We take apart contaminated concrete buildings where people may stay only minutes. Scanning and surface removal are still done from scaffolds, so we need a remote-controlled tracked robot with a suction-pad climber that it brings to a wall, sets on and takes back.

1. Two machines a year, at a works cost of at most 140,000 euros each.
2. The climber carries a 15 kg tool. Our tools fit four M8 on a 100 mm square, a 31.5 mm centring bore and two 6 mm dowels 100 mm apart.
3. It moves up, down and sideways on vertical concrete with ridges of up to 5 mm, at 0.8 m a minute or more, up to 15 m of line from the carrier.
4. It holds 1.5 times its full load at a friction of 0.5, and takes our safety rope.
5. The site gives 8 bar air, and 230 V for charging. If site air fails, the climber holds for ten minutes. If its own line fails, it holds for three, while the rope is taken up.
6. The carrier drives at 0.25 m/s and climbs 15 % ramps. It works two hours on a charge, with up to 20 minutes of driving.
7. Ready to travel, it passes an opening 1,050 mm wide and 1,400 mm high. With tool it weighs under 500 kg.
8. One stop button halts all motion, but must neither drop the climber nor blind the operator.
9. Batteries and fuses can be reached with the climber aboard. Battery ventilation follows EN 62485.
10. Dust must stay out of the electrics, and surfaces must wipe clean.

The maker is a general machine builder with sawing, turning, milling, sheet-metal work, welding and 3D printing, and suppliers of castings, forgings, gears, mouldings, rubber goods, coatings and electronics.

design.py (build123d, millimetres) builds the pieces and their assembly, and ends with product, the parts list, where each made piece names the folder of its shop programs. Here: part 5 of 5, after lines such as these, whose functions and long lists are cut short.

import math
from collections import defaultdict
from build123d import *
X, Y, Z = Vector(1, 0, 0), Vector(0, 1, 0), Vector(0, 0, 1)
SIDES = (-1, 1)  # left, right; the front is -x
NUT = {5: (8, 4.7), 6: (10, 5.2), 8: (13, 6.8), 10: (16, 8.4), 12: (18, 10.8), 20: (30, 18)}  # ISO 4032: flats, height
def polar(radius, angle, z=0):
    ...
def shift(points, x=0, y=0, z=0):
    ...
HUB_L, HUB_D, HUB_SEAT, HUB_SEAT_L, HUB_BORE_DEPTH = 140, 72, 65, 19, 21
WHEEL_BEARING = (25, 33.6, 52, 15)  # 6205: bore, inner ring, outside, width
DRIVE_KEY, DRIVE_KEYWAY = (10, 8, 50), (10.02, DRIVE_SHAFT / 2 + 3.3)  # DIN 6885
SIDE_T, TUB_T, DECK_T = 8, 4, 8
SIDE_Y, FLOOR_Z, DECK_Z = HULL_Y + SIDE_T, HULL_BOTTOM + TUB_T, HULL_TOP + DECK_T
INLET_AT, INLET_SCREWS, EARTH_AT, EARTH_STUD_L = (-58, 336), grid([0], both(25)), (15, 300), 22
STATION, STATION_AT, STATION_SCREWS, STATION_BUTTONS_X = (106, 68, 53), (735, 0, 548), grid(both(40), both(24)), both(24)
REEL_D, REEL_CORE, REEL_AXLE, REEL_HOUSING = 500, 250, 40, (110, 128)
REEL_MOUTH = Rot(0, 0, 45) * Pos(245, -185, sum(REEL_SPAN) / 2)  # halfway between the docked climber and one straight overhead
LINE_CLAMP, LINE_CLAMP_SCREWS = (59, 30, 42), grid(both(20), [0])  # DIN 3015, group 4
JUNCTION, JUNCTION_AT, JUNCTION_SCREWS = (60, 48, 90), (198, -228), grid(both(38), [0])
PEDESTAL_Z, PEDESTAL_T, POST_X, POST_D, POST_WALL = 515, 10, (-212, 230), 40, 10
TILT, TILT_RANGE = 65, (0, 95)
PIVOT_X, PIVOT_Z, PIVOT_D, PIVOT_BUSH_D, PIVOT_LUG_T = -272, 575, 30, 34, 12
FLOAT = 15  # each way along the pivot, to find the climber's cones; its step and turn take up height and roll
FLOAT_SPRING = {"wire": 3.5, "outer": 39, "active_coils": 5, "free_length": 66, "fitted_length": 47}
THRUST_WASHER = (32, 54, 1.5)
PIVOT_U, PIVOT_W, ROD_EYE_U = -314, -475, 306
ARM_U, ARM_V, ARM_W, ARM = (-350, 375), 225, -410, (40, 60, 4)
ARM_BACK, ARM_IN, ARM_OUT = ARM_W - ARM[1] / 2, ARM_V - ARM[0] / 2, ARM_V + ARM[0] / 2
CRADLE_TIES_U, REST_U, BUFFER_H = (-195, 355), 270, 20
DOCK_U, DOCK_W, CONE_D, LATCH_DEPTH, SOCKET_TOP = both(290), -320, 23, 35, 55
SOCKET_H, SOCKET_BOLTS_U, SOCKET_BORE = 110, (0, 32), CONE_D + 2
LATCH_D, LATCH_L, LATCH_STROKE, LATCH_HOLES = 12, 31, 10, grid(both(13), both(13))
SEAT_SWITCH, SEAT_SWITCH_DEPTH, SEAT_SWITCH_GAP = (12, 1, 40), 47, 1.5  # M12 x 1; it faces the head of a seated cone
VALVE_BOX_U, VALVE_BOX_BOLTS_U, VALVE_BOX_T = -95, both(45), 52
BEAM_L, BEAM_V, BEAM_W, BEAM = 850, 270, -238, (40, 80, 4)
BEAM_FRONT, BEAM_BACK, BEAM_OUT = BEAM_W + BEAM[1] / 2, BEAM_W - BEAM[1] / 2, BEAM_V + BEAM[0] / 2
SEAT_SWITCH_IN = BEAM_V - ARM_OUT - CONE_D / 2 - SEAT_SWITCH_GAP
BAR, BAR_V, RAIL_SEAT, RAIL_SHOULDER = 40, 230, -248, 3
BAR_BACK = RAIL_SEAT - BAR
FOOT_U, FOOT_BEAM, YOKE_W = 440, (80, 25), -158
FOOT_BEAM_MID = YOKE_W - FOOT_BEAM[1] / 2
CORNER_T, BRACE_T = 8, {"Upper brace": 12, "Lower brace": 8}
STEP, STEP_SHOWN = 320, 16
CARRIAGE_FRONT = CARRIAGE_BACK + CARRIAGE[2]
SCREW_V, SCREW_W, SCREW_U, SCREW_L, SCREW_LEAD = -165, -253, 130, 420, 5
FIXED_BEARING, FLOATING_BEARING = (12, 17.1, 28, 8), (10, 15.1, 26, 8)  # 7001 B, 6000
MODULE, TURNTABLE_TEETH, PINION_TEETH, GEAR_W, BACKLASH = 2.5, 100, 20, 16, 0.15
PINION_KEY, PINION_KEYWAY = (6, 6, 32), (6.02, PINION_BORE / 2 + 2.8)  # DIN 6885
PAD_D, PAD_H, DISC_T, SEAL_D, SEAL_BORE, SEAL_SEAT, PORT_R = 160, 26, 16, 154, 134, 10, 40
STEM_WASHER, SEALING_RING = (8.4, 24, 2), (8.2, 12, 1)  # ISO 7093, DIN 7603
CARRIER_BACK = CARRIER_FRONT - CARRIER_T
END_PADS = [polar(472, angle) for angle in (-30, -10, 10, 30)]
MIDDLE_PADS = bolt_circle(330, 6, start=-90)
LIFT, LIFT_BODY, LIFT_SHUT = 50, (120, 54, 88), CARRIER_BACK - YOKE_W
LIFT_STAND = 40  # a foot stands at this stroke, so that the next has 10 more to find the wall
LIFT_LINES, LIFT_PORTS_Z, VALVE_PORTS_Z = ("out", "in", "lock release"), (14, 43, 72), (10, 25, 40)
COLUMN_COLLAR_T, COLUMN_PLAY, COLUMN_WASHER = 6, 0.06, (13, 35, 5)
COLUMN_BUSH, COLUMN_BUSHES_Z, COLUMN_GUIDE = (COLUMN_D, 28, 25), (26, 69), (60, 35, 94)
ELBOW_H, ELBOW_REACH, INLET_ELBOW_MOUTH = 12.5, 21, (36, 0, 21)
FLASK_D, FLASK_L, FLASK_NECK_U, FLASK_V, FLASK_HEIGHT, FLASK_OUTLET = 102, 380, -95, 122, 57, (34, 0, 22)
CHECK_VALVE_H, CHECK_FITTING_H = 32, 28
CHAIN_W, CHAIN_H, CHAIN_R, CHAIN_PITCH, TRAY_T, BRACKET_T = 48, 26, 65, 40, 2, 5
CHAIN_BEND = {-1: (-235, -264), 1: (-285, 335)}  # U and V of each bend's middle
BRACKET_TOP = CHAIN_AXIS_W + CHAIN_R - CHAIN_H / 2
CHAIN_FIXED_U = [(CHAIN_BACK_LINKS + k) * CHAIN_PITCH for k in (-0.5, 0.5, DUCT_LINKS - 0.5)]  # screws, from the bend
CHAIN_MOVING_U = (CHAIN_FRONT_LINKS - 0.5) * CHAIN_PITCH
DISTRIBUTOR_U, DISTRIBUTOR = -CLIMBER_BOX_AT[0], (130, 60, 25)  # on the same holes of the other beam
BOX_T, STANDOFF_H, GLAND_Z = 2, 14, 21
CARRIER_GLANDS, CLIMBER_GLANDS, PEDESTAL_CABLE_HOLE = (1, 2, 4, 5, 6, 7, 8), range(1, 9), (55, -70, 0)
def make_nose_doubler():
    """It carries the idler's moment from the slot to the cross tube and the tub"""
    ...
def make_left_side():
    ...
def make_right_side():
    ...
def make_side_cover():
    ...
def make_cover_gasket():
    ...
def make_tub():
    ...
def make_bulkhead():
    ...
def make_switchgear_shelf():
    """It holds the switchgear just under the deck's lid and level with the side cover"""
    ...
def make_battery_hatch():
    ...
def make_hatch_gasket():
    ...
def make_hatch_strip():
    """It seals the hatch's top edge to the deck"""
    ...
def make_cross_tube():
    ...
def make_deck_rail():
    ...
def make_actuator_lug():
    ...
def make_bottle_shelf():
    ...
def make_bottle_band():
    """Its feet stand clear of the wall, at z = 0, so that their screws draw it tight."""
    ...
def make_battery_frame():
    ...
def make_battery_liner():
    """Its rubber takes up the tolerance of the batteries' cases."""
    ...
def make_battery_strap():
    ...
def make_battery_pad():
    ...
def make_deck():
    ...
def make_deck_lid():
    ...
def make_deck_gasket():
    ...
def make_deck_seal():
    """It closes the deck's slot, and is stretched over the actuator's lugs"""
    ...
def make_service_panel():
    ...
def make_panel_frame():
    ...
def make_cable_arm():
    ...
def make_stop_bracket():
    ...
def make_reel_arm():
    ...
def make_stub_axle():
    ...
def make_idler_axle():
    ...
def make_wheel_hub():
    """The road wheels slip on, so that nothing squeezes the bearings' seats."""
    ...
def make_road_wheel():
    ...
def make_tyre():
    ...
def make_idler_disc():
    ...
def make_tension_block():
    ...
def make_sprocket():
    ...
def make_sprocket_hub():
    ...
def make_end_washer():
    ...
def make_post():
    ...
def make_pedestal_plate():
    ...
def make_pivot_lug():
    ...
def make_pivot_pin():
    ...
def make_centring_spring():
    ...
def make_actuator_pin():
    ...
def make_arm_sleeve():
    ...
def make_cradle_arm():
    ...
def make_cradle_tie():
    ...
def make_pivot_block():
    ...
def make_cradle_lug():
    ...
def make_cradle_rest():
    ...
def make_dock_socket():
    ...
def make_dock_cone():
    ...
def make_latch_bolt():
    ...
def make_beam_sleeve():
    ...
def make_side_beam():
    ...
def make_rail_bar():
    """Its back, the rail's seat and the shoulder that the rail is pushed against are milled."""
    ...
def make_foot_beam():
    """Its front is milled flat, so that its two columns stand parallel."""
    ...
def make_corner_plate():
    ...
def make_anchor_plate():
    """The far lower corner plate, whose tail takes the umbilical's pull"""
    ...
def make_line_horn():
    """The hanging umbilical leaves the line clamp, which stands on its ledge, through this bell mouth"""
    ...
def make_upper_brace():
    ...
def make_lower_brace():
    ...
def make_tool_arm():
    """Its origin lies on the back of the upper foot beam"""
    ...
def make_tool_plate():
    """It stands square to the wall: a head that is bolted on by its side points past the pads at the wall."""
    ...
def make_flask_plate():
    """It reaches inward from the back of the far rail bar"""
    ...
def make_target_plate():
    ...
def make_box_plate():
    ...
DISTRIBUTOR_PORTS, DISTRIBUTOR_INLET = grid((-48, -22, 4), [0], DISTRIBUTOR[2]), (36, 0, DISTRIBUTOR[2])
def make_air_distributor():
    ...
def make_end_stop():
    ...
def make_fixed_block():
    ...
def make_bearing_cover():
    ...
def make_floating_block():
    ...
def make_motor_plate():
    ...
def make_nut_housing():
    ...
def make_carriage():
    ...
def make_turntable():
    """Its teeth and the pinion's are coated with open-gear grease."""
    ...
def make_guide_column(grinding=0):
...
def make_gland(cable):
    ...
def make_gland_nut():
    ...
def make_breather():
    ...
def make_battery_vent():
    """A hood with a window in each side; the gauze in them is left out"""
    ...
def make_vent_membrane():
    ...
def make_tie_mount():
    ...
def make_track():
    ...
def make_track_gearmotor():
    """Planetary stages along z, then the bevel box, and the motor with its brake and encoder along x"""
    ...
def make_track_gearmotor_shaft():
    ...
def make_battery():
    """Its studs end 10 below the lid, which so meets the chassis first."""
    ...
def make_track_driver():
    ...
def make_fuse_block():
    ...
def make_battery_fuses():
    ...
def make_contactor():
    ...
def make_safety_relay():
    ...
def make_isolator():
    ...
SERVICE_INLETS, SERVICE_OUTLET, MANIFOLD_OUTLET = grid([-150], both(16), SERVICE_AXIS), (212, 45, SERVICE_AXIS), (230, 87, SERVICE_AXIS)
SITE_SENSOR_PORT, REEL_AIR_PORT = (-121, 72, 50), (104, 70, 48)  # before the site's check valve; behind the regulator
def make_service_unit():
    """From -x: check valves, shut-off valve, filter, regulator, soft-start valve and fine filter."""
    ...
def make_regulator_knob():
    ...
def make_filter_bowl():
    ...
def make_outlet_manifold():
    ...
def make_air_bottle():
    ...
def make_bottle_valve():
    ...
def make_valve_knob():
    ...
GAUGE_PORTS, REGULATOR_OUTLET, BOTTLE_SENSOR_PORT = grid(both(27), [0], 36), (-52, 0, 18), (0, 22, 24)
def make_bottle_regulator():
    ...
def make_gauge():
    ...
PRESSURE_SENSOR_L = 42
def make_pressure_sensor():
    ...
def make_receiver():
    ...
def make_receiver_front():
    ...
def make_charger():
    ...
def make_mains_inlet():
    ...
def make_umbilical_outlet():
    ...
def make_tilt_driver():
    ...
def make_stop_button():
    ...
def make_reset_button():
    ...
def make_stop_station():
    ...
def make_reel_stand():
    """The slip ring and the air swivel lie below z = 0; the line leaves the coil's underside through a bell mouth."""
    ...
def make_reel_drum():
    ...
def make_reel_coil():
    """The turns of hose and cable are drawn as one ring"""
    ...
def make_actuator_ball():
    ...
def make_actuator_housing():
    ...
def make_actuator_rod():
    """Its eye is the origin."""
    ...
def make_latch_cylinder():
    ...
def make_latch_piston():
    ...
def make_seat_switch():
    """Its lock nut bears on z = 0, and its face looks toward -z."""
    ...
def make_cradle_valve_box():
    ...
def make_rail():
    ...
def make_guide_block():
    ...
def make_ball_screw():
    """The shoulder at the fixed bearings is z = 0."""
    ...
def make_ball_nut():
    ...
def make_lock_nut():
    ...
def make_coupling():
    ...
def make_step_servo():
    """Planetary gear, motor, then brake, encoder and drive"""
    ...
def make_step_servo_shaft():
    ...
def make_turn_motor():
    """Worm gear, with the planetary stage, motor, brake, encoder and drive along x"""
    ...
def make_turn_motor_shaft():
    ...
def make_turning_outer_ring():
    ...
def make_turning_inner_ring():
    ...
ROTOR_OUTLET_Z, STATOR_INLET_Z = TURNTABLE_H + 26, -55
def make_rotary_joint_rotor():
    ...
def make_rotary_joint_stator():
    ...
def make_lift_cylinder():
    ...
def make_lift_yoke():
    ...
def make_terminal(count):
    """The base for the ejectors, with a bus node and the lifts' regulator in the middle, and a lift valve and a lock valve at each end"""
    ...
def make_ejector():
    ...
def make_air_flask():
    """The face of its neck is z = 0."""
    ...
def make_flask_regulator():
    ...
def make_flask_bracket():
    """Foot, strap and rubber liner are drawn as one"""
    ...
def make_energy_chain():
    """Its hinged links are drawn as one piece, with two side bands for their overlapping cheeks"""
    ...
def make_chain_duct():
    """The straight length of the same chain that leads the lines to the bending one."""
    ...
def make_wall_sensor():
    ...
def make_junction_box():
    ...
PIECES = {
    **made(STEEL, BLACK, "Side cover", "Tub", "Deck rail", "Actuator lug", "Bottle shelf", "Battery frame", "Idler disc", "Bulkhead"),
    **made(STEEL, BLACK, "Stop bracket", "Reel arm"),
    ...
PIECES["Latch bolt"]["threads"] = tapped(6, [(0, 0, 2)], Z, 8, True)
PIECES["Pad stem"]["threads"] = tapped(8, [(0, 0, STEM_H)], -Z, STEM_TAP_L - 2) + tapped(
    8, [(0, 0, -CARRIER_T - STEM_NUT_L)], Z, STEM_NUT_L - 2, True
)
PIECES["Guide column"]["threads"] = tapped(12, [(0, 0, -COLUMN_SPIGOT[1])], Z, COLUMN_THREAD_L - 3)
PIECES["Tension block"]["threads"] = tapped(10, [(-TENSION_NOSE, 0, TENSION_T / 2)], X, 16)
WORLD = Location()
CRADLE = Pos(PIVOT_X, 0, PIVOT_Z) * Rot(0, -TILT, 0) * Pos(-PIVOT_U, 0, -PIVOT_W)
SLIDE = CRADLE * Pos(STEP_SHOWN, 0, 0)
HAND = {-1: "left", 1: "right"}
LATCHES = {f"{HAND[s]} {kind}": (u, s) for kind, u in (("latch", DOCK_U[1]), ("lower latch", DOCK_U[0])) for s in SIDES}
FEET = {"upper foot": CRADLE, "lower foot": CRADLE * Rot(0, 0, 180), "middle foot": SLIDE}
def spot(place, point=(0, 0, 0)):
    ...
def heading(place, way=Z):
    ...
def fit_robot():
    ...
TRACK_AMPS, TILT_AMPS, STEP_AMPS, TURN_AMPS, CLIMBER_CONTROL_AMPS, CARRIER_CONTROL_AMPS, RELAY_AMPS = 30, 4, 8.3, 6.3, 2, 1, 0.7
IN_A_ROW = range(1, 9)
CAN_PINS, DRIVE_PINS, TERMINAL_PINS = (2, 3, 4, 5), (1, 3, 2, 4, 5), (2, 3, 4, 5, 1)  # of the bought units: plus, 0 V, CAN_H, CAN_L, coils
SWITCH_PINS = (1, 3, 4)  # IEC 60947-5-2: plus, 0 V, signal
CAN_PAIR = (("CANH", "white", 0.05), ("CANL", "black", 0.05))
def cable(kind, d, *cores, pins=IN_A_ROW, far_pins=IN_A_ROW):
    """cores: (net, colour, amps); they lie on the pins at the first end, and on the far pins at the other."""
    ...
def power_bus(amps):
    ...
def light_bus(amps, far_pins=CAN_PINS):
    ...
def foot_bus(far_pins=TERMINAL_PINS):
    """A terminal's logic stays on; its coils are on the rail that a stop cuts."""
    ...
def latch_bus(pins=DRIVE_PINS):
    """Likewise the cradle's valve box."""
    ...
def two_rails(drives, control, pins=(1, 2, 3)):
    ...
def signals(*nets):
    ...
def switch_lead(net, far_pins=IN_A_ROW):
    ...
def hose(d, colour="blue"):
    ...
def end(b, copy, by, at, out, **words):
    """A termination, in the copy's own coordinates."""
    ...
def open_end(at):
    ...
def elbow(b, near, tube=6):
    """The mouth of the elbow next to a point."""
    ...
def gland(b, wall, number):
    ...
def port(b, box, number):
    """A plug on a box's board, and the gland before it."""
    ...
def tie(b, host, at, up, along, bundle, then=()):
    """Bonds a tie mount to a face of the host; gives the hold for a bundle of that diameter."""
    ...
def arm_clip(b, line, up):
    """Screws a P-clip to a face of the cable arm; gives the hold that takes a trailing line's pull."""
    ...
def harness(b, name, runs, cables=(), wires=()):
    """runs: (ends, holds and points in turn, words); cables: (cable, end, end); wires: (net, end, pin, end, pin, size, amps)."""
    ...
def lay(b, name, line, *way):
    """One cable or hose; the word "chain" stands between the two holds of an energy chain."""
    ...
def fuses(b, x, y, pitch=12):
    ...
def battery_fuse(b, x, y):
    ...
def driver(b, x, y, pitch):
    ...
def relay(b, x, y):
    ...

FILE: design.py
def wire_charger(b):
    """It feeds the batteries ahead of the isolator, and its contact locks the tracks while it has mains."""
    tail, fork = end(b, "Charger-1", "lead", (112, 35, 70), X), {"by": "strip", "at": Vector(240, -30, 345), "along": -X}
    plus, minus, inhibit = battery_fuse(b, 18, 31), fuses(b, -28, 62), driver(b, -45, -10, 3.5)
    cores = [
        ("CHARGE", "2.5 mm2 brown", 16, plus, 1), ("GND", "2.5 mm2 blue", 16, minus, 1), ("INHIBIT1", "0.5 mm2 white", 0.02, inhibit, 1),
        ("INHIBIT2", "0.5 mm2 black", 0.02, inhibit, 2)
    ]
    runs = [
        [tail, (360, -70, 465), gland(b, "Deck", 1), (335, -26, 335), fork], [fork, (120, -15, 340), (70, 35, 325), plus],
        [fork, (120, -5, 355), (78, 70, 335), minus], [fork, (190, -12, 330), inhibit]
    ]
    harness(
        b, "Charging lead", [(run, {}) for run in runs], [(cable("2x2.5+2x0.5 cable", 8, *[core[:3] for core in cores]), tail, fork)],
        [(net, fork, n, last, pin, size, amps) for n, (net, size, amps, last, pin) in enumerate(cores, 1)]
    )


def wire_deck(b):
    b.work_on("carrier", WORLD)
    lay(
        b, "Controller supply", two_rails(TILT_AMPS, CARRIER_CONTROL_AMPS, (1, 2, 5)), *port(b, "Carrier", 8), (405, -68, 525),
        (425, -25, 465), gland(b, "Deck", 2), (385, -2, 318), (250, 30, 350), (180, 120, 350), fuses(b, 28, -20, 6)
    )
    wire_charger(b)
    lay(
        b, "Track driver bus", light_bus(0.1, IN_A_ROW), *port(b, "Carrier", 7), (430, -92, 545), (435, 0, 490), gland(b, "Deck", 4),
        (390, 12, 305), (265, 0, 345), driver(b, -45, 30, 3.5)
    )
    buttons = end(b, "Stop station-1", "screw", (-STATION[0] / 2 - 16, 0, 18), -X, row=Y, pitch=2)
    lay(
        b, "Stop circuit", signals("S11", "S12", "S21", "S22", "RESET1", "RESET2"), buttons, (520, 35, 530), (410, 45, 480),
        gland(b, "Deck", 3), (350, 35, 325), (312, 75, 352), (298, 118, 358), relay(b, 10, 38)
    )
    lay(
        b, "Receiver bus", light_bus(0.2), *port(b, "Carrier", 5), (400, -165, 515), (385, -195, 450),
        end(b, "Receiver-1", "M12 5", (0, 45, 0), -Z)
    )
    lay(b, "Tilt driver bus", power_bus(TILT_AMPS), *port(b, "Carrier", 2), end(b, "Tilt driver-1", "M12 power 4", (60, 1.5, GLAND_Z), X))
    lay(
        b, "Outlet bus", latch_bus((5, 2, 3, 4, 1)), *port(b, "Carrier", 1), (85, -200, 540), (105, -288, 540),
        end(b, "Umbilical outlet-1", "M12 power 5", (0, -48, 38), Z)
    )


def pipe_carrier(b):
    deck = lambda x, y, along=X, bundle=10: tie(b, "Deck-1", (x, y, DECK_Z), Z, along, bundle)
    inlet = lambda k: end(b, "Service unit-1", "fitting", SERVICE_INLETS[k], -X)
    reserve = end(b, "Bottle regulator-1", "fitting", REGULATOR_OUTLET, -X)
    lay(
        b, "Reserve air", hose(10, "black"), reserve, (450, -40, 690), (400, 160, 520), (355, 212, 415), deck(290, 212), deck(0, 212),
        deck(-280, 190), (-355, 195, 375), (-365, 200, 320), inlet(1)
    )
    behind_arm = arm_clip(b, 10, Y)
    lay(
        b, "Site air", hose(10, "black"), open_end((1080, -330, 20)), (860, -300, 110), (740, -275, 320), behind_arm, (540, -265, 390),
        (475, -240, 402), deck(460, -180, Y), deck(460, 120, Y), (430, 210, 398), deck(330, 225), deck(55, 232), deck(-260, 225),
        (-362, 230, 365), (-365, 225, 285), inlet(0)
    )
    manifold, outlet = end(b, "Outlet manifold-1", "fitting", MANIFOLD_OUTLET, Y), end(b, "Umbilical outlet-1", "fitting", (-25, 0, 19), -X)
    lay(b, "Air main", hose(10, "black"), manifold, (-340, -222, 420), deck(-220, -205), deck(-40, -222), outlet)
    swivel = end(b, "Reel stand-1", "fitting", (18, 0, -REEL_HOUSING[1] - 15), X)
    lay(
        b, "Reel air", hose(12, "black"), end(b, "Service unit-1", "fitting", REEL_AIR_PORT, Y), (-350, -90, 412), deck(-270, -20, X + Y, 12),
        deck(-40, 199, X, 12), deck(110, 199, X, 12), deck(260, 199, X, 12), (360, 185, 405), (470, 150, 435), swivel
    )
    sensor = lambda name, **words: end(b, f"{name}-1", "M12 5", (0, 0, PRESSURE_SENSOR_L), Z, **words)
    under = lambda x, y, along: tie(b, "Pedestal plate-1", (x, y, PEDESTAL_Z - PEDESTAL_T), -Z, along, 6, [-X * 500])
    lay(
        b, "Site air sensor", light_bus(0.05), *port(b, "Carrier", 4), (*PEDESTAL_CABLE_HOLE[:2], PEDESTAL_Z - PEDESTAL_T / 2),
        under(-20, -70, X), under(-260, -50, Y - 2 * X), (-315, 60, 460), sensor("Site air sensor", exit=X)
    )
    lay(b, "Bottle sensor", light_bus(0.05), *port(b, "Carrier", 6), (440, -115, 570), (540, -35, 660), sensor("Bottle sensor", exit=-X))
    link_cores = [(net, colour, 0.1) for net, colour in (("LINK_24V", "brown"), ("GND", "blue"), ("LINK_A", "white"), ("LINK_B", "black"))]
    plug = end(b, "Receiver-1", "M12 4", (-25, -76, 34), -Y, exit=X)
    lay(
        b, "Operator link", cable("grey 4x0.5 star-quad cable", 7, *link_cores, pins=DRIVE_PINS) | {"colour": "grey"}, plug,
        (470, -312, 305), arm_clip(b, 7, -Y), (760, -300, 320), (880, -320, 160), open_end((1050, -360, 60))
    )
    mains = cable("yellow 2x1 mains cable", 6.5, ("L", "brown", 2.2), ("N", "blue", 2.2)) | {"colour": "yellow"}
    side = tie(b, "Left side-1", (60, -SIDE_Y, 325), -Y, X, 6.5)
    lay(
        b, "Mains lead", mains, end(b, "Charger-1", "lead", (30, -74, 62), -Y), (225, -280, 455), (235, -305, 385), (170, -295, 330), side,
        end(b, "Mains inlet-1", "mould", (20, 8, 10), X)
    )
    tail = end(b, "Mains inlet-1", "lead", (20, -11, 8), X)
    ring = end(b, "Earth stud-1", "ring M5", (0, 0, SIDE_T + NUT[5][1] - EARTH_STUD_L), -X, row=Z)
    harness(b, "Earth lead", [((tail, ring), {})], wires=[("PE", tail, 1, ring, 1, "1.5 mm2 green-yellow", 0)])


def wire_cradle(b):
    b.work_on("carrier", WORLD)
    motor = cable("2x1 robot cable", 6, ("TILT+", "brown", TILT_AMPS), ("TILT-", "blue", TILT_AMPS))
    lay(
        b, "Actuator lead", motor, end(b, "Actuator housing-1", "lead", (-46, 0, 163), Z), (-100, -20, 760), (-50, -100, 760),
        end(b, "Tilt driver-1", "M12 power 2", (30, 6, 84), Z)
    )
    b.work_on("cradle", CRADLE)
    box = lambda by, at, out, **words: end(b, "Cradle valve box-1", by, at, out, **words)
    top, front = CRADLE_TIES_U[1], ARM_W + ARM[1] / 2
    ways = {
        -1: [
            tie(b, "Dock socket-2", (DOCK_U[1], -BEAM_V, DOCK_W - SOCKET_H), -Z, X, 7),
            *[tie(b, "Cradle arm-1", (u, -ARM_OUT, ARM_W - 15), -Y, X, 7) for u in (170, 60)]
        ],
        1: [
            tie(b, "Cradle tie-2", (top + ARM[0] / 2, 160, ARM_W), X, Y, 7),
            (390, 90, -368),
            *[tie(b, "Cradle tie-2", (top, v, front), Z, Y, 7) for v in (10, -130)],
            *[tie(b, "Cradle arm-1", (u, -ARM_V, front), Z, X, 7) for u in (230, 90)],
        ],
    }
    for n, (name, (u, s)) in enumerate(LATCHES.items(), 1):
        air, switch = end(b, f"Latch cylinder-{n}", "fitting", (0, -29.75, 8), -Y), end(b, f"Latch cylinder-{n}", "lead", (0, -19.75, 40), -Y)
        seat = end(b, f"Seat switch-{n}", "lead", (0, 0, SEAT_SWITCH[2] - SEAT_SWITCH_IN), Z)
        if u > 0:
            way, valve = ways[s], box("fitting", (75, s * 25 - 8, 20), X)
            socket, seat_socket = (box("M8 3", (75, s * 25 - 26, z), X, keyed="lead's length") for z in (20, 38))
            seat_way = [(320, 170, -362), way[2]] if s > 0 else [(262, -192, -360), (215, -245, -352), (150, -262, -405), way[-1]]
            runs = [
                [air, (360 + s * 18, s * 268, -422), way[0]], [switch, (385 + s * 12, s * 262, -415), way[0]], way, [way[-1], valve],
                [way[-1], socket], [seat, *seat_way], [way[-1], seat_socket]
            ]
        else:
            valve = box("fitting", (s * 30 + 20, 38, 0), -Z)
            socket, seat_socket = (box("M8 3", (s * 30 + x, 45, 20), Y, exit=-Z, keyed="lead's length") for x in (0, -18))
            way = [tie(b, "Cradle tie-1", (CRADLE_TIES_U[0], v, front), Z, Y, 7) for v in ((170, 50, -70) if s > 0 else [-185])]
            bow, turn = [(-160, -135, -368)] * (s < 0), [(-265, -195, -365), (-220, -228, -362)] * (s < 0)
            runs = [
                [air, way[0]], [switch, way[0]], *[way] * (s > 0), [way[-1], *bow, valve], [way[-1], *shift(bow, z=8), socket],
                [seat, *turn, way[0]], [way[-1], *shift(bow, -8, -8, 8), seat_socket]
            ]
        lines = [
            (hose(4, "black"), air, valve), (switch_lead(f"LATCH{n}", SWITCH_PINS), switch, socket),
            (switch_lead(f"SEAT{n}", SWITCH_PINS), seat, seat_socket)
        ]
        harness(b, name.capitalize(), [(run, {}) for run in runs], lines)
    upper = tie(b, "Dock socket-1", (DOCK_U[0] + 16, ARM_OUT - 2 * BEAM_V, -416), -Y, Vector(-0.7, 0, -0.7), 18)
    air, bus = box("fitting", (-70, -1, VALVE_BOX_T + 12), -X), box("M12 power 5", (-20, 30, VALVE_BOX_T), Z, exit=-X)
    b.work_on("carrier", WORLD)
    lower = {"at": Vector(-10, -312, 385), "along": Vector(0.97, 0, 0.24)}
    coupling, socket = end(b, "Umbilical outlet-1", "fitting", (-25, -32, 19), -X), end(
        b, "Umbilical outlet-1", "M12 power 5", (-25, -53, 19), -X
    )
    runs = [
        ([air, upper], {}), ([bus, upper], {}), ([upper, (-240, -312, 485), (-130, -312, 395), lower], {"cover": "blue spiral"}),
        ([lower, coupling], {}), ([lower, socket], {})
    ]
    harness(b, "Cradle lines", runs, [(hose(10), air, coupling), (latch_bus(), bus, socket)])


def pipe_pad(b, terminal, name, port_y, pad, *way):
    lay(b, name, hose(6), end(b, terminal, "fitting", (34, port_y, 12), X), *way, elbow(b, (*pad[:2], -PAD_H)))


def pipe_lift(b, terminal, name, count, side, cylinder, switch_side, switch_way):
    """The three hoses and the sensor lead of a lift cylinder, from that side of its terminal."""
    half, place = terminal_half(count), b.frame.inverse() * b.place_of(cylinder)
    for stroke, z, port_z in zip(LIFT_LINES, VALVE_PORTS_Z, LIFT_PORTS_Z):
        lay(
            b, f"{name} {stroke}", hose(6), end(b, terminal, "fitting", (-16, side * (half + 4), z), side * Y),
            elbow(b, spot(place, (0, -LIFT_BODY[1] / 2, port_z)))
        )
    switch = end(b, cylinder, "lead", (switch_side * LIFT_BODY[0] / 2, 0, 78), switch_side * X)
    lay(
        b, f"{name} sensor", switch_lead("POSITION"), switch, *switch_way,
        end(b, terminal, "spring", (-5, side * (half - 10), 50), Z, row=X, pitch=2.5)
    )


def pipe_end_foot(b, name, n):
    terminal, inner, outer = f"End terminal-{n}", *ejector_row(len(END_PADS))[2:]
    for k, (s, hand) in enumerate(HAND.items()):
        title = f"{name.capitalize()} {hand}"
        pipe_pad(b, terminal, f"{title} inner pad", -s * inner, END_PADS[1 + k], (490, s * 20, -60), (518, s * 45, -44))
        pipe_pad(
            b, terminal, f"{title} outer pad", -s * outer, END_PADS[3 * k], (492, s * 62, -70), (505, s * 130, -66), (505, s * 195, -45)
        )
        pipe_lift(b, terminal, f"{title} lift", len(END_PADS), -s, f"Lift cylinder-{2 * n - 1 + k}", -s, ())


def pipe_middle_foot(b):
    terminal, row = "Middle terminal-1", ejector_row(len(MIDDLE_PADS))
    halfway = tie(b, "Middle carrier-1", polar(180, 168, CARRIER_BACK), -Z, Vector(polar(1, 78)), 6, [-X * 200])
    ways = (  # ejector, then radius, angle and W of the points
        (2, (195, -84, -66), (222, -92, -50)),
        (0, (198, -67, -66), (220, -55, -44)),
        (1, (198, -73, -80), (194, -45, -78), (190, -15, -68), (210, 5, -46)),
        (3, (198, -102, -90), (194, -140, -92), (186, -168, -84), halfway, (190, 138, -66), (210, 115, -46)),
        (4, (198, -107, -80), (194, -135, -78), (190, -165, -68), (210, 175, -46)),
        (5, (198, -113, -66), (220, -125, -44)),
    )
    for n, (pad, (k, *points)) in enumerate(zip(MIDDLE_PADS, ways), 1):
        pipe_pad(b, terminal, f"Middle pad {n}", row[k], pad, *[p if p is halfway else polar(*p) for p in points])
    for n, s in enumerate(SIDES, 5):
        pipe_lift(b, terminal, f"Middle lift {n - 4}", len(MIDDLE_PADS), -s, f"Lift cylinder-{n}", s, ())


def wire_turntable(b):
    """Air and bus each reach the middle foot in a loop round a cylinder, which takes up the lift."""
    half = terminal_half(len(MIDDLE_PADS))
    air = end(b, "Rotary joint rotor-1", "fitting", polar(19.9, 54, ROTOR_OUTLET_Z), Vector(polar(1, 54)))  # a sunk push-in cartridge
    lead = end(b, "Rotary joint rotor-1", "lead", (0, 0, ROTOR_OUTLET_Z + 10), Z)  # it goes through the turntable's bore ahead of the rotor
    for s, name, line, start, last in (
        (1, "air", hose(8), [air, (44, 60, -136)], "fitting"), (-1, "bus", foot_bus(), [lead, (-18, 24, -84), (-44, 62, -92)], "M12 8")
    ):
        loop = [(s * u, v, w) for u, v, w in ((105, 100, -126), (168, 35, -116), (176, -80, -104))]
        lay(b, f"Middle foot {name}", line, *start, *loop, end(b, "Middle terminal-1", last, (16, -s * half, 42), -s * Y))


def through_chain(b, s, offset, d):
    """The holds of a line from the duct's mouth to the chain's moving end."""
    (u, v), tray, floor = CHAIN_BEND[s], f"{HAND[s].title()} tray-1", BEAM_FRONT + TRAY_T
    b.work_on("carriage", CRADLE)
    moving = tie(b, f"{HAND[s].title()} bracket-1", (u + CHAIN_MOVING_U + 32, v + offset, BRACKET_TOP), Z, -X, d)
    b.work_on("climber", CRADLE)
    mouth = tie(b, tray, (u + CHAIN_FIXED_U[2] + 32, v + offset, floor), Z, -X, d)
    return mouth, "chain", moving

def wire_climber(b):
    b.work_on("climber", CRADLE)
    rim = FOOT_U + FOOT_BEAM[0] / 2
    back = lambda host, u, v, d, w=BAR_BACK: tie(b, host, (u, v, w), -Z, X, d)
    on_brace = lambda piece, u, v, d, along=X: tie(b, f"{piece}-1", (u, v, BAR_BACK - BRACE_T[piece]), -Z, along, d)
    sensor = lambda n, s: end(b, f"Wall sensor-{n}", "M12 5", (s * 50, 0, 20), s * X)
    outlet = lambda k: elbow(b, (DISTRIBUTOR_U - DISTRIBUTOR_PORTS[k][0], BEAM_OUT, BEAM_W), 8)
    stator = lambda by, s: end(b, "Rotary joint stator-1", by, (s * 22, 0, STATOR_INLET_Z), s * X)

    def to_foot(n, side, by, z, d):
        """From the back of a brace over the foot beam, and in a bow that takes up the lift to the terminal."""
        e = 1 if n == 1 else -1
        brace = on_brace("Upper brace" if n == 1 else "Lower brace", e * 360, side * 224, d)
        beam = tie(b, f"Foot beam-{n}", (e * rim, side * 190, FOOT_BEAM_MID), e * X, Y, d)
        return brace, (e * 445, side * 240, -290), (e * 482, side * 245, -215), beam, (e * 525, side * 110, -140), (
            e * (505 + z), side * 40, CARRIER_BACK - z - 5
        ), end(b, f"End terminal-{n}", by, (30, 0, z), X)

    supply = cable(
        "2x2.5+3x0.5 hybrid cable with a twisted pair", 8, ("+24V", "brown 2.5 mm2", STEP_AMPS),
        ("GND", "blue 2.5 mm2", STEP_AMPS + CLIMBER_CONTROL_AMPS), *[(net, f"{colour} 0.5 mm2", amps) for net, colour, amps in CAN_PAIR],
        ("+24V_C", "grey 0.5 mm2", CLIMBER_CONTROL_AMPS)
    )
    lay(
        b, "Climber supply", supply, *port(b, "Climber", 1), (-85, -275, -318), back("Rail bar-1", -175, -221, 8), (-290, -165, -318),
        *[on_brace("Lower brace", -380, v, 8, Y) for v in (-50, 110)], (-300, 168, -308),
        tie(b, "Rail bar-2", (-208, 222, BAR_BACK), -Z, X + 3 * Y, 8), (-204, 275, -298),
        end(b, "Junction box-1", "lead", (7, -JUNCTION[1] / 2, 15), -Y)
    )
    lay(b, "Middle sensor", light_bus(0.13), *port(b, "Climber", 4), (-52, -315, -205), sensor(2, -1))
    lay(
        b, "Top sensor", light_bus(0.13), *port(b, "Climber", 6), tie(b, "Side beam-1", (250, -BEAM_OUT, -258), -Y, X + Z, 6),
        (285, -308, -190), (315, -320, -145), sensor(1, -1)
    )
    lay(
        b, "Upper foot bus", foot_bus(), *port(b, "Climber", 5), (200, -280, -318),
        on_brace("Upper brace", 265, -224, 6), *to_foot(1, -1, "M12 8", 38, 6)
    )
    lay(
        b, "Lower foot bus", foot_bus(), *port(b, "Climber", 3), (-90, -305, -285), back("Side beam-1", -160, -265, 6, BEAM_BACK),
        back("Rail bar-1", -255, -224, 6), *to_foot(2, -1, "M12 8", 38, 6)
    )
    lay(
        b, "Upper foot air", hose(8), outlet(1), (20, 305, -295), back("Side beam-2", 120, 265, 8, BEAM_BACK),
        back("Rail bar-2", 255, 224, 8), *to_foot(1, 1, "fitting", 14, 8)
    )
    lay(
        b, "Lower foot air", hose(8), outlet(2), (-90, 305, -305), (-190, 232, -310), back("Rail bar-2", -265, 224, 8),
        *to_foot(2, 1, "fitting", 14, 8)
    )
    lay(
        b, "Flask air", hose(8), end(b, "Flask regulator-1", "fitting", FLASK_OUTLET, X), (-88, 240, -350),
        end(b, "Check fitting-1", "fitting", (0, 0, CHECK_FITTING_H), Z)
    )
    servo = end(b, "Step servo-1", "M12 power 4", (0, -35, 145), -Y, exit=-Z)
    lay(
        b, "Step servo", power_bus(STEP_AMPS), *port(b, "Climber", 2), (-58, -280, -298), (-35, -235, -298), back("Rail bar-1", 30, -BAR_V, 8),
        (150, -190, -324), servo
    )
    for name, number, offset, line, way, last in (
        (
            "Turn servo", 8, 10, power_bus(TURN_AMPS), ((125, -45, -250), (185, -25, -255)),
            end(b, "Turn motor-1", "M12 power 4", (205, -74, -35), -Y)
        ),
        ("Slip ring feed", 7, -10, foot_bus(IN_A_ROW), ((100, -45, -245), (70, -3, -247)), stator("lead", 1)),
    ):
        chain, u = through_chain(b, -1, offset, line["d"]), 100 - offset
        b.work_on("carriage", SLIDE)
        plate = tie(b, "Carriage-1", (u, -150, CARRIAGE_FRONT), Z, Y, line["d"], [X * 180, Z * 250])
        b.work_on("climber", CRADLE)
        bow = [(260, -318 - offset, -215 + offset), (340 + offset, -320 - offset, -178), (368 + 2 * offset, -290, -160)]
        down = shift([(45 - offset, -258 + offset, -60), (u - 5, -225, -110), (u, -195, -175)], STEP_SHOWN)
        lay(
            b, name, line, *port(b, "Climber", number), *bow, *chain, *down, plate,
            *shift([(102 - offset / 2, -92, -212), *way], STEP_SHOWN), last
        )
    chain = through_chain(b, 1, 10, 8)
    b.work_on("carriage", SLIDE)
    plate = tie(b, "Carriage-1", (-100, 160, CARRIAGE_FRONT), Z, Y, 8, [-X * 200, Z * 250])
    b.work_on("climber", CRADLE)
    down, behind = [(-30, 340, -60), (15, 295, -90), (-30, 245, -125), (-90, 215, -170)], [(-102, 92, -212), (-90, 20, -247)]
    lay(
        b, "Rotary union feed", hose(8), outlet(0), tie(b, "Side beam-2", (200, BEAM_OUT, -255), Y, X, 8), (300, 325, -250),
        (330, 340, -215), *chain, *shift(down, STEP_SHOWN), plate, *shift(behind, STEP_SHOWN), stator("fitting", -1)
    )


def couple_climber(b):
    """The umbilical stays coupled: the climber draws it off the reel against 60 N of spring. Docked, a metre of it is out."""
    out, mouth = heading(REEL_MOUTH, X), b.place_of("Reel stand-1") * REEL_MOUTH
    lead, air = (end(b, "Reel stand-1", by, spot(REEL_MOUTH, (0, 0, z)), out) for by, z in (("lead", 8), ("fitting", -7)))
    joined = {"at": spot(mouth, (50, 0, 0)), "along": heading(mouth, X)}
    place = b.place_of("Line clamp-1")
    clamp = {"by": "Line clamp-1", "at": spot(place, (0, 0, LINE_CLAMP[2] / 2)), "along": heading(place, Y)}
    plug = end(b, "Junction box-1", "heavy-duty", (JUNCTION[0] / 2, 0, 58), X, row=Z, exit=-Y, amps=35, mm2=6, fitted_in_place=True)
    inlet = end(b, "Elbow 16-1", "fitting", Vector(INLET_ELBOW_MOUTH) + 2 * Z, X)
    line = cable(
        "2x6+2x1.5+2x0.5 flex reeling cable with a twisted pair", 13.5, ("+24V", "brown 6 mm2", STEP_AMPS), ("GND", "blue 6 mm2", STEP_AMPS),
        ("+24V_C", "grey 1.5 mm2", CLIMBER_CONTROL_AMPS), ("GND", "violet 1.5 mm2", CLIMBER_CONTROL_AMPS),
        *[(net, f"{colour} 0.5 mm2", amps) for net, colour, amps in CAN_PAIR]
    )
    runs = [
        ([lead, joined], {}), ([air, joined], {}), ([joined, (-140, 392, -880), (-400, 385, -660), (-490, 380, -480), clamp], {"cover": "braid"}),
        ([clamp, plug], {}), ([clamp, (-200, 374, -285), inlet], {})
    ]
    harness(b, "Umbilical", runs, [(line, lead, plug), (hose(16, "black"), air, inlet)])


def drive(joint, fixed, moving, rated, peak, speed):
    return {"joint": joint, "by": [fixed, moving], "rated": rated, "peak": peak, "speed": speed, "brake": True}


if __name__ == "__main__":
    bench = fit_robot()

    def copies(name, piece):
        return [Part(piece.wrapped.Moved(place.wrapped)) for place in bench.places[name]]

    def inside_elbow(copy, mouth=(ELBOW_REACH, 0, ELBOW_H)):
        return spot(bench.place_of(copy), Vector(mouth) - 2 * X)

    assembly = Compound(children=[
        *copies("Tub", make_tub()),  # Tub
        *copies("Left side", make_left_side()),  # Left side
        *copies("Cross tube", make_cross_tube()),  # Cross tube
        *copies("Right side", make_right_side()),  # Right side
        *copies("Deck rail", make_deck_rail()),  # Deck rail
        *copies("Nose doubler", make_nose_doubler()),  # Nose doubler
        *copies("Actuator lug", make_actuator_lug()),  # Actuator lug
        *copies("Bottle shelf", make_bottle_shelf()),  # Bottle shelf
        *copies("Battery frame", make_battery_frame()),  # Battery frame
        *copies("Bulkhead", make_bulkhead()),  # Bulkhead
        *copies("Receiver", make_receiver()),  # Receiver
        *copies("Receiver front", make_receiver_front()),  # Receiver front
        *copies("Track gearmotor", make_track_gearmotor()),  # Track gearmotor
        *copies("Track gearmotor shaft", make_track_gearmotor_shaft()),  # Track gearmotor shaft
        *copies("Sprocket key", make_key(*DRIVE_KEY)),  # Sprocket key
        *copies("Sprocket hub", make_sprocket_hub()),  # Sprocket hub
        *copies("Sprocket", make_sprocket()),  # Sprocket
        *copies("End washer", make_end_washer()),  # End washer
        *copies("Stub axle", make_stub_axle()),  # Stub axle
        *copies("Idler axle", make_idler_axle()),  # Idler axle
        *copies("Wheel hub", make_wheel_hub()),  # Wheel hub
        *copies("Road wheel", make_road_wheel()),  # Road wheel
        *copies("Tyre", make_tyre()),  # Tyre
        *copies("Wheel bearing inner ring", make_inner_ring(*WHEEL_BEARING)),  # Wheel bearing inner ring
        *copies("Wheel bearing outer ring", make_outer_ring(*WHEEL_BEARING)),  # Wheel bearing outer ring
        *copies("Circlip 25", make_circlip(25)),  # Circlip 25
        *copies("Circlip 65", make_circlip(HUB_SEAT)),  # Circlip 65
        *copies("Tension block", make_tension_block()),  # Tension block
        *copies("Idler disc", make_idler_disc()),  # Idler disc
        *copies("Tension stud", make_stud(10, 100)),  # Tension stud
        *copies("Track", make_track()),  # Track
        *copies("Battery liner", make_battery_liner()),  # Battery liner
        *copies("Battery", make_battery()),  # Battery
        *copies("Battery strap", make_battery_strap()),  # Battery strap
        *copies("Battery pad", make_battery_pad()),  # Battery pad
        *copies("Switchgear shelf", make_switchgear_shelf()),  # Switchgear shelf
        *copies("Track driver", make_track_driver()),  # Track driver
        *copies("Fuse block", make_fuse_block()),  # Fuse block
        *copies("Battery fuses", make_battery_fuses()),  # Battery fuses
        *copies("Contactor", make_contactor()),  # Contactor
        *copies("Safety relay", make_safety_relay()),  # Safety relay
        *copies("Service panel", make_service_panel()),  # Service panel
        *copies("Clinch nut", make_clinch_nut()),  # Clinch nut
        *copies("Panel frame", make_panel_frame()),  # Panel frame
        *copies("Isolator", make_isolator()),  # Isolator
        *copies("Mains inlet", make_mains_inlet()),  # Mains inlet
        *copies("Earth stud", make_stud(5, EARTH_STUD_L)),  # Earth stud
        *copies("Cable arm", make_cable_arm()),  # Cable arm
        *copies("Reel arm", make_reel_arm()),  # Reel arm
        *copies("Reel stand", make_reel_stand()),  # Reel stand
        *copies("Reel drum", make_reel_drum()),  # Reel drum
        *copies("Reel coil", make_reel_coil()),  # Reel coil
        *copies("Deck", make_deck()),  # Deck
        *copies("Deck seal", make_deck_seal()),  # Deck seal
        *copies("Deck gasket", make_deck_gasket()),  # Deck gasket
        *copies("Deck lid", make_deck_lid()),  # Deck lid
        *copies("Battery vent", make_battery_vent()),  # Battery vent
        *copies("Breather", make_breather()),  # Breather
        *copies("Gland 9", make_gland(9)),  # Gland 9
        *copies("Gland 8", make_gland(8)),  # Gland 8
        *copies("Gland 6", make_gland(6)),  # Gland 6
        *copies("Charger", make_charger()),  # Charger
        *copies("Umbilical outlet", make_umbilical_outlet()),  # Umbilical outlet
        *copies("Post", make_post()),  # Post
        *copies("Pedestal plate", make_pedestal_plate()),  # Pedestal plate
        *copies("Pivot lug", make_pivot_lug()),  # Pivot lug
        *copies("Tilt driver", make_tilt_driver()),  # Tilt driver
        *copies("Carrier box", make_carrier_box()),  # Carrier box
        *copies("Carrier box end", make_carrier_box_end()),  # Carrier box end
        *copies("Standoff", make_ring(3, 4.2, STANDOFF_H)),  # Standoff
        *copies("Gland nut", make_gland_nut()),  # Gland nut
        *copies("Controller board", make_controller_board()),  # Controller board
        *copies("Stop button", make_stop_button()),  # Stop button
        *copies("Reset button", make_reset_button()),  # Reset button
        *copies("Stop station", make_stop_station()),  # Stop station
        *copies("Stop bracket", make_stop_bracket()),  # Stop bracket
        *copies("Side cover", make_side_cover()),  # Side cover
        *copies("Cover gasket", make_cover_gasket()),  # Cover gasket
        *copies("Battery hatch", make_battery_hatch()),  # Battery hatch
        *copies("Hatch gasket", make_hatch_gasket()),  # Hatch gasket
        *copies("Hatch strip", make_hatch_strip()),  # Hatch strip
        *copies("Service unit", make_service_unit()),  # Service unit
        *copies("Regulator knob", make_regulator_knob()),  # Regulator knob
        *copies("Outlet manifold", make_outlet_manifold()),  # Outlet manifold
        *copies("Filter bowl", make_filter_bowl()),  # Filter bowl
        *copies("Air bottle", make_air_bottle()),  # Air bottle
        *copies("Bottle valve", make_bottle_valve()),  # Bottle valve
        *copies("Valve knob", make_valve_knob()),  # Valve knob
        *copies("Bottle band", make_bottle_band()),  # Bottle band
        *copies("Bottle regulator", make_bottle_regulator()),  # Bottle regulator
        *copies("Gauge", make_gauge()),  # Gauge
        *copies("Site air sensor", make_pressure_sensor()),  # Site air sensor
        *copies("Bottle sensor", make_pressure_sensor()),  # Bottle sensor
        *copies("Tie mount", make_tie_mount()),  # Tie mount
        *copies("P-clip 10", make_p_clip(10)),  # P-clip 10
        *copies("P-clip 7", make_p_clip(7)),  # P-clip 7
        *copies("Cradle arm", make_cradle_arm()),  # Cradle arm
        *copies("Cradle tie", make_cradle_tie()),  # Cradle tie
        *copies("Cradle lug", make_cradle_lug()),  # Cradle lug
        *copies("Cradle rest", make_cradle_rest()),  # Cradle rest
        *copies("Pivot block", make_pivot_block()),  # Pivot block
        *copies("Pivot bush", make_ring(PIVOT_D, PIVOT_BUSH_D, ARM[0] / 2)),  # Pivot bush
        *copies("Beam sleeve", make_beam_sleeve()),  # Beam sleeve
        *copies("Arm sleeve", make_arm_sleeve()),  # Arm sleeve
        *copies("Buffer stud", make_buffer_stud()),  # Buffer stud
        *copies("Rest buffer", make_rest_buffer()),  # Rest buffer
        *copies("Dock socket", make_dock_socket()),  # Dock socket
        *copies("Latch cylinder", make_latch_cylinder()),  # Latch cylinder
        *copies("Latch piston", make_latch_piston()),  # Latch piston
        *copies("Latch bolt", make_latch_bolt()),  # Latch bolt
        *copies("Seat switch", make_seat_switch()),  # Seat switch
        *copies("Cradle valve box", make_cradle_valve_box()),  # Cradle valve box
        *copies("Pivot pin", make_pivot_pin()),  # Pivot pin
        *copies("Thrust washer", make_ring(*THRUST_WASHER)),  # Thrust washer
        *copies("Centring spring", make_centring_spring()),  # Centring spring
        *copies("Circlip 30", make_circlip(30)),  # Circlip 30
        *copies("Actuator housing", make_actuator_housing()),  # Actuator housing
        *copies("Actuator rod", make_actuator_rod()),  # Actuator rod
        *copies("Actuator ball", make_actuator_ball()),  # Actuator ball
        *copies("Actuator pin", make_actuator_pin()),  # Actuator pin
        *copies("Circlip 10", make_circlip(10)),  # Circlip 10
        *copies("Rail bar", make_rail_bar()),  # Rail bar
        *copies("Dowel", make_dowel()),  # Dowel
        *copies("Upper brace", make_upper_brace()),  # Upper brace
        *copies("Lower brace", make_lower_brace()),  # Lower brace
        *copies("Eye bolt", make_eye_bolt()),  # Eye bolt
        *copies("Lifting point", make_lifting_point()),  # Lifting point
        *copies("Guide block", make_guide_block()),  # Guide block
        *copies("Rail", make_rail()),  # Rail
        *copies("Side beam", make_side_beam()),  # Side beam
        *copies("Dock cone", make_dock_cone()),  # Dock cone
        *copies("Corner plate", make_corner_plate()),  # Corner plate
        *copies("Anchor plate", make_anchor_plate()),  # Anchor plate
        *copies("Target plate", make_target_plate()),  # Target plate
        *copies("Button screw", make_button_screw()),  # Button screw
        *copies("Wall sensor", make_wall_sensor()),  # Wall sensor
        *copies("Ball screw", make_ball_screw()),  # Ball screw
        *copies("Ball nut", make_ball_nut()),  # Ball nut
        *copies("Nut housing", make_nut_housing()),  # Nut housing
        *copies("Fixed block", make_fixed_block()),  # Fixed block
        *copies("Floating block", make_floating_block()),  # Floating block
        *copies("Fixed bearing inner ring", make_inner_ring(*FIXED_BEARING)),  # Fixed bearing inner ring
        *copies("Fixed bearing outer ring", make_outer_ring(*FIXED_BEARING)),  # Fixed bearing outer ring
        *copies("Floating bearing inner ring", make_inner_ring(*FLOATING_BEARING)),  # Floating bearing inner ring
        *copies("Floating bearing outer ring", make_outer_ring(*FLOATING_BEARING)),  # Floating bearing outer ring
        *copies("Lock nut", make_lock_nut()),  # Lock nut
        *copies("Bearing cover", make_bearing_cover()),  # Bearing cover
        *copies("Coupling", make_coupling()),  # Coupling
        *copies("Motor plate", make_motor_plate()),  # Motor plate
        *copies("Step servo", make_step_servo()),  # Step servo
        *copies("Step servo shaft", make_step_servo_shaft()),  # Step servo shaft
        *copies("End stop", make_end_stop()),  # End stop
        *copies("Carriage", make_carriage()),  # Carriage
        *copies("Turn motor", make_turn_motor()),  # Turn motor
        *copies("Turn motor shaft", make_turn_motor_shaft()),  # Turn motor shaft
        *copies("Pinion key", make_key(*PINION_KEY)),  # Pinion key
        *copies("Pinion", make_pinion()),  # Pinion
        *copies("Set screw", make_stud(6, 8)),  # Set screw
        *copies("Turning outer ring", make_turning_outer_ring()),  # Turning outer ring
        *copies("Turning inner ring", make_turning_inner_ring()),  # Turning inner ring
        *copies("Pinion guard", make_pinion_guard()),  # Pinion guard
        *copies("Left tray", make_left_tray()),  # Left tray
        *copies("Chain duct", make_chain_duct()),  # Chain duct
        *copies("Duct clamp", make_duct_clamp()),  # Duct clamp
        *copies("Energy chain", make_energy_chain()),  # Energy chain
        *copies("Left bracket", make_left_bracket()),  # Left bracket
        *copies("Right tray", make_right_tray()),  # Right tray
        *copies("Right bracket", make_right_bracket()),  # Right bracket
        *copies("End carrier", make_end_carrier()),  # End carrier
        *copies("Lift cylinder", make_lift_cylinder()),  # Lift cylinder
        *copies("Lift yoke", make_lift_yoke()),  # Lift yoke
        *copies("Elbow 6", make_elbow(6)),  # Elbow 6
        *copies("End terminal", make_terminal(len(END_PADS))),  # End terminal
        *copies("Ejector", make_ejector()),  # Ejector
        *copies("Pad spring", make_pad_spring()),  # Pad spring
        *copies("Pad disc", make_pad_disc()),  # Pad disc
        *copies("Pad seal", make_pad_seal()),  # Pad seal
        *copies("Pad facing", make_pad_facing()),  # Pad facing
        *copies("Pad stem", make_pad_stem()),  # Pad stem
        *copies("Sealing ring", make_ring(*SEALING_RING)),  # Sealing ring
        *copies("Stem washer", make_ring(*STEM_WASHER)),  # Stem washer
        *copies("Foot beam", make_foot_beam()),  # Foot beam
        *copies("Middle carrier", make_middle_carrier()),  # Middle carrier
        *copies("Middle terminal", make_terminal(len(MIDDLE_PADS))),  # Middle terminal
        *copies("Turntable", make_turntable()),  # Turntable
        *copies("Guide column", make_guide_column()),  # Guide column
        *copies("Column washer", make_ring(*COLUMN_WASHER)),  # Column washer
        *copies("Column guide", make_column_guide()),  # Column guide
        *copies("Column bush", make_ring(*COLUMN_BUSH)),  # Column bush
        *copies("Rotary joint rotor", make_rotary_joint_rotor()),  # Rotary joint rotor
        *copies("Rotary joint stator", make_rotary_joint_stator()),  # Rotary joint stator
        *copies("Hub cover", make_hub_cover()),  # Hub cover
        *copies("Tool arm", make_tool_arm()),  # Tool arm
        *copies("Tool plate", make_tool_plate()),  # Tool plate
        *copies("Flask plate", make_flask_plate()),  # Flask plate
        *copies("Air flask", make_air_flask()),  # Air flask
        *copies("Flask regulator", make_flask_regulator()),  # Flask regulator
        *copies("Flask bracket", make_flask_bracket()),  # Flask bracket
        *copies("Box plate", make_box_plate()),  # Box plate
        *copies("Air distributor", make_air_distributor()),  # Air distributor
        *copies("Blanking plug", make_blanking_plug()),  # Blanking plug
        *copies("Elbow 8", make_elbow(8)),  # Elbow 8
        *copies("Elbow 16", make_inlet_elbow()),  # Elbow 16
        *copies("Check valve", make_check_valve()),  # Check valve
        *copies("Check fitting", make_check_fitting()),  # Check fitting
        *copies("Junction box", make_junction_box()),  # Junction box
        *copies("Line horn", make_line_horn()),  # Line horn
        *copies("Limiter", make_limiter()),  # Limiter
        *copies("Line clamp", make_line_clamp()),  # Line clamp
        *copies("Climber box", make_climber_box()),  # Climber box
        *copies("Climber box end", make_climber_box_end()),  # Climber box end
        *copies("Climber lid", make_climber_lid()),  # Climber lid
        *copies("Climber gasket", make_climber_gasket()),  # Climber gasket
        *copies("Vent membrane", make_vent_membrane()),  # Vent membrane
        *copies("Carrier lid", make_carrier_lid()),  # Carrier lid
        *copies("Carrier gasket", make_carrier_gasket()),  # Carrier gasket
        *copies("Screw M3x8", make_screw(3, 8)),  # Screw M3x8
        *copies("Screw M3x10", make_screw(3, 10)),  # Screw M3x10
        *copies("Screw M4x8", make_screw(4, 8)),  # Screw M4x8
        *copies("Screw M4x10", make_screw(4, 10)),  # Screw M4x10
        *copies("Screw M4x12", make_screw(4, 12)),  # Screw M4x12
        *copies("Screw M4x16", make_screw(4, 16)),  # Screw M4x16
        *copies("Screw M4x30", make_screw(4, 30)),  # Screw M4x30
        *copies("Screw M4x55", make_screw(4, 55)),  # Screw M4x55
        *copies("Screw M4x65", make_screw(4, 65)),  # Screw M4x65
        *copies("Nut M5", make_nut(5)),  # Nut M5
        *copies("Locking nut M5", make_locking_nut(5)),  # Locking nut M5
        *copies("Screw M5x10", make_screw(5, 10)),  # Screw M5x10
        *copies("Screw M5x12", make_screw(5, 12)),  # Screw M5x12
        *copies("Screw M5x14", make_screw(5, 14)),  # Screw M5x14
        *copies("Screw M5x16", make_screw(5, 16)),  # Screw M5x16
        *copies("Screw M5x20", make_screw(5, 20)),  # Screw M5x20
        *copies("Screw M5x25", make_screw(5, 25)),  # Screw M5x25
        *copies("Screw M5x40", make_screw(5, 40)),  # Screw M5x40
        *copies("Screw M5x45", make_screw(5, 45)),  # Screw M5x45
        *copies("Screw M5x60", make_screw(5, 60)),  # Screw M5x60
        *copies("Screw M6x8", make_screw(6, 8)),  # Screw M6x8
        *copies("Screw M6x10", make_screw(6, 10)),  # Screw M6x10
        *copies("Screw M6x12", make_screw(6, 12)),  # Screw M6x12
        *copies("Screw M6x16", make_screw(6, 16)),  # Screw M6x16
        *copies("Screw M6x20", make_screw(6, 20)),  # Screw M6x20
        *copies("Screw M6x25", make_screw(6, 25)),  # Screw M6x25
        *copies("Screw M6x45", make_screw(6, 45)),  # Screw M6x45
        *copies("Screw M6x65", make_screw(6, 65)),  # Screw M6x65
        *copies("Locking nut M6", make_locking_nut(6)),  # Locking nut M6
        *copies("Locking nut M8", make_locking_nut(8)),  # Locking nut M8
        *copies("Screw M8x16", make_screw(8, 16)),  # Screw M8x16
        *copies("Screw M8x20", make_screw(8, 20)),  # Screw M8x20
        *copies("Screw M8x25", make_screw(8, 25)),  # Screw M8x25
        *copies("Screw M8x30", make_screw(8, 30)),  # Screw M8x30
        *copies("Screw M8x35", make_screw(8, 35)),  # Screw M8x35
        *copies("Screw M8x50", make_screw(8, 50)),  # Screw M8x50
        *copies("Screw M8x55", make_screw(8, 55)),  # Screw M8x55
        *copies("Screw M8x60", make_screw(8, 60)),  # Screw M8x60
        *copies("Screw M8x65", make_screw(8, 65)),  # Screw M8x65
        *copies("Nut M10", make_nut(10)),  # Nut M10
        *copies("Screw M10x20", make_screw(10, 20)),  # Screw M10x20
        *copies("Screw M10x60", make_screw(10, 60)),  # Screw M10x60
        *copies("Screw M12x30", make_screw(12, 30)),  # Screw M12x30
        *copies("Screw M12x45", make_screw(12, 45)),  # Screw M12x45
        *copies("Screw M12x150", make_screw(12, 150)),  # Screw M12x150
        *copies("Locking nut M20", make_locking_nut(20)),  # Locking nut M20
    ])

    product = {
        "name": "Tracked decommissioning robot with a vacuum wall climber",
        "yearly": 2,
        "pieces": PIECES,
        "bodies": bench.bodies,
        "joins": bench.joins,
        "joints": bench.joints,
        "order": bench.open_groups[0],
        "loops": [{"between": ["actuator rod", "cradle"], "at": spot(CRADLE, (ROD_EYE_U, 0, PIVOT_W)), "axis": Y, "type": "ball"}],
        "springs": [
            {
                "copy": f"Centring spring-{n}", "from": ["cradle", spot(place)],
                "to": ["carrier", spot(place, (0, 0, FLOAT_SPRING["fitted_length"]))]
            }
            for n, place in enumerate(bench.places["Centring spring"], 1)
        ],
        "couples": [
            *[
                {
                    "follows": f"{hand} idler", "drive": f"{hand} track", "between": [f"Idler disc-{n}", f"Sprocket-{n}"],
                    "belt": f"Track-{n}"
                }
                for n, hand in enumerate(HAND.values(), 1)
            ],
            {"follows": "step screw", "drive": "step", "ratio": -360 / SCREW_LEAD, "between": ["Ball screw-1", "Ball nut-1"], "unit": True},
            {"follows": "pinion", "drive": "turn", "ratio": -TURNTABLE_TEETH / PINION_TEETH, "between": ["Pinion-1", "Turntable-1"]},
        ],
        "stops": [
            {"joint": "tilt.turn", "at": TILT_RANGE[0] - TILT, "between": ["Rest buffer-1", "Pedestal plate-1"]},
            {"joint": "tilt.slide", "at": FLOAT, "between": ["Pivot block-1", "Pivot lug-3"]},
            {"joint": "tilt.slide", "at": -FLOAT, "between": ["Pivot block-2", "Pivot lug-4"]},
            {"joint": "step", "at": -STEP / 2 - STEP_SHOWN, "between": ["Carriage-1", "End stop-1"]},
            {"joint": "step", "at": STEP / 2 - STEP_SHOWN, "between": ["Carriage-1", "End stop-3"]},
        ],
        "rolls": {"along": -X, "wheels": bench.wheels},
        "slings": [[f"Energy chain-{n}", "climber", "carriage"] for n in (1, 2)],  # hinged links that roll through their bend
        "drives": [
            *[
                drive(f"{hand} track", f"Track gearmotor-{n}", f"Track gearmotor shaft-{n}", 150, 300, 150)
                for n, hand in enumerate(HAND.values(), 1)
            ],
            # The least that 6 kN and 5 mm/s give on a lever of 124 to 200; its brake is its self-locking screw
            drive("tilt.turn", "Actuator housing-1", "Actuator rod-1", 740, 745, 1.4),
            # Air draws the bolts; their springs shoot them.
            *[drive(name, f"Latch cylinder-{n}", f"Latch piston-{n}", 200, 220, 50) | {"brake": False} for n, name in enumerate(LATCHES, 1)],
            drive("step", "Step servo-1", "Step servo shaft-1", 1500, 3000, 50),
            drive("turn", "Turn motor-1", "Turn motor shaft-1", 250, 350, 8),
            # Each foot has two cylinders, of which one is named: both together pull 1260 and push 1500, and rod locks are the brake
            # A foot lands with its regulator at 2 bar, 500 N, and its locks close where its pads have sealed.
            *[
                drive(name.replace("foot", "lift"), f"Lift yoke-{n}", f"Lift cylinder-{n}", 1260, 1500, 30)
                for name, n in zip(FEET, (1, 3, 5))
            ],
        ],
        "tools": [{"on": "Tool plate-1", "at": spot(bench.place_of("Tool plate-1")), "payload_kg": 15}],
        # Supply: two 12 V 75 Ah batteries in series, 76 A (116 A for seconds), through a 125 A fuse and the isolator to the fuse block.
        # 230 V, T4A in the inlet, whose earth has a stud on the chassis: the charger, which feeds the batteries ahead of the isolator, through 20 A.
        # 24 V, 2 A fuse, unswitched: safety relay. The stop button (Stop circuit) or the operator's (Remote stop) drops both contactors,
        #   which lie in series; they close again only on the reset button, and only if both mirror contacts show them open.
        # 24 V, 100 A fuse, switched: track driver, 30 A for each motor and 50 at peak; their brakes and encoders are on its own outputs and inputs.
        # 24 V, 10 A fuse, switched: by the carrier board, the tilt driver (4 A) and the coil of the latch valve.
        # 24 V, 15 A fuse, switched: by reel, umbilical and climber board, the step servo (8.3 A) or the turn servo (6.3 A), one at a time,
        #   each with its drive, brake and absolute encoder. The 20 m lose 1 V.
        #   Through 2 A on that board (+24V_V): all coils of the three terminals, for lifts, rod locks, ejectors and release.
        # 24 V, 5 A fuse, unswitched (+24V_C): both boards and the valve box's logic, so that a stop leaves the operator all readings.
        #   Through 3 A on each board: receiver, two pressure sensors, the logic of track driver and terminals, lift sensors and two wall sensors.
        # A stop so cuts all twelve drives: brakes and rod locks close, the lift valves centre, the latch bolts shoot,
        #   no pad can be released, and each ejector stays on or off as it was.
        # The dock counts as latched only when all four seat switches see their cones and all four bolts are shot.
        # Air: the site's 8 bar holds the check valve of the bottle's 6.5 shut; the service unit gives 6. Either sensor's drop calls the climber down.
        #   The ejectors rest at full vacuum, so the bottle's 2,150 litres last about 15 minutes, and 5 if eight pads leak without pause.
        #   When site air is doubtful, the controller keeps the climber within the way back that bottle pressure and the ejectors'
        #   running time allow, at 0.9 m a minute.
        #   If the umbilical fails, the check valve at the climber's inlet shuts and the flask's 540 litres take over at 4.5 bar, for 3.8 minutes.
        #   The terminals report the drop; the climber stands still, and its rope is taken up.
        "harnesses": bench.harnesses,
        "spec": {
            "grams": 385000,
            "volts": 24,
            "flows": [
                {"of": "air", "bar": 6, "in": inside_elbow("Elbow 16-1", INLET_ELBOW_MOUTH), "out": inside_elbow(f"Elbow 8-{n}"), "bore": 5}
                for n in (1, 2, 3)
            ] + [
                {
                    "of": "air", "bar": 4.5, "in": spot(bench.place_of("Check fitting-1"), (0, 0, CHECK_FITTING_H - 2)),
                    "out": inside_elbow("Elbow 8-1"), "bore": 5
                }
            ],
        },
        "show": [
            {"move": {"roll": 330}, "seconds": 1},
            {"move": {"tilt.turn": 90 - TILT}, "seconds": 1},
            {"move": {"upper lift": LIFT_STAND, "lower lift": LIFT_STAND, **dict.fromkeys(LATCHES, LATCH_STROKE)}, "seconds": 0.6},
            {"move": {"turn": 60}, "seconds": 0.8},
            {"move": {"step": -STEP / 2 - STEP_SHOWN}, "seconds": 0.8},
            {"move": {"step": STEP / 2 - STEP_SHOWN}, "seconds": 1.2},
            {"move": {"middle lift": LIFT_STAND}, "seconds": 0.5},
            {"move": {"upper lift": 0, "lower lift": 0}, "seconds": 0.5},
        ],
    }
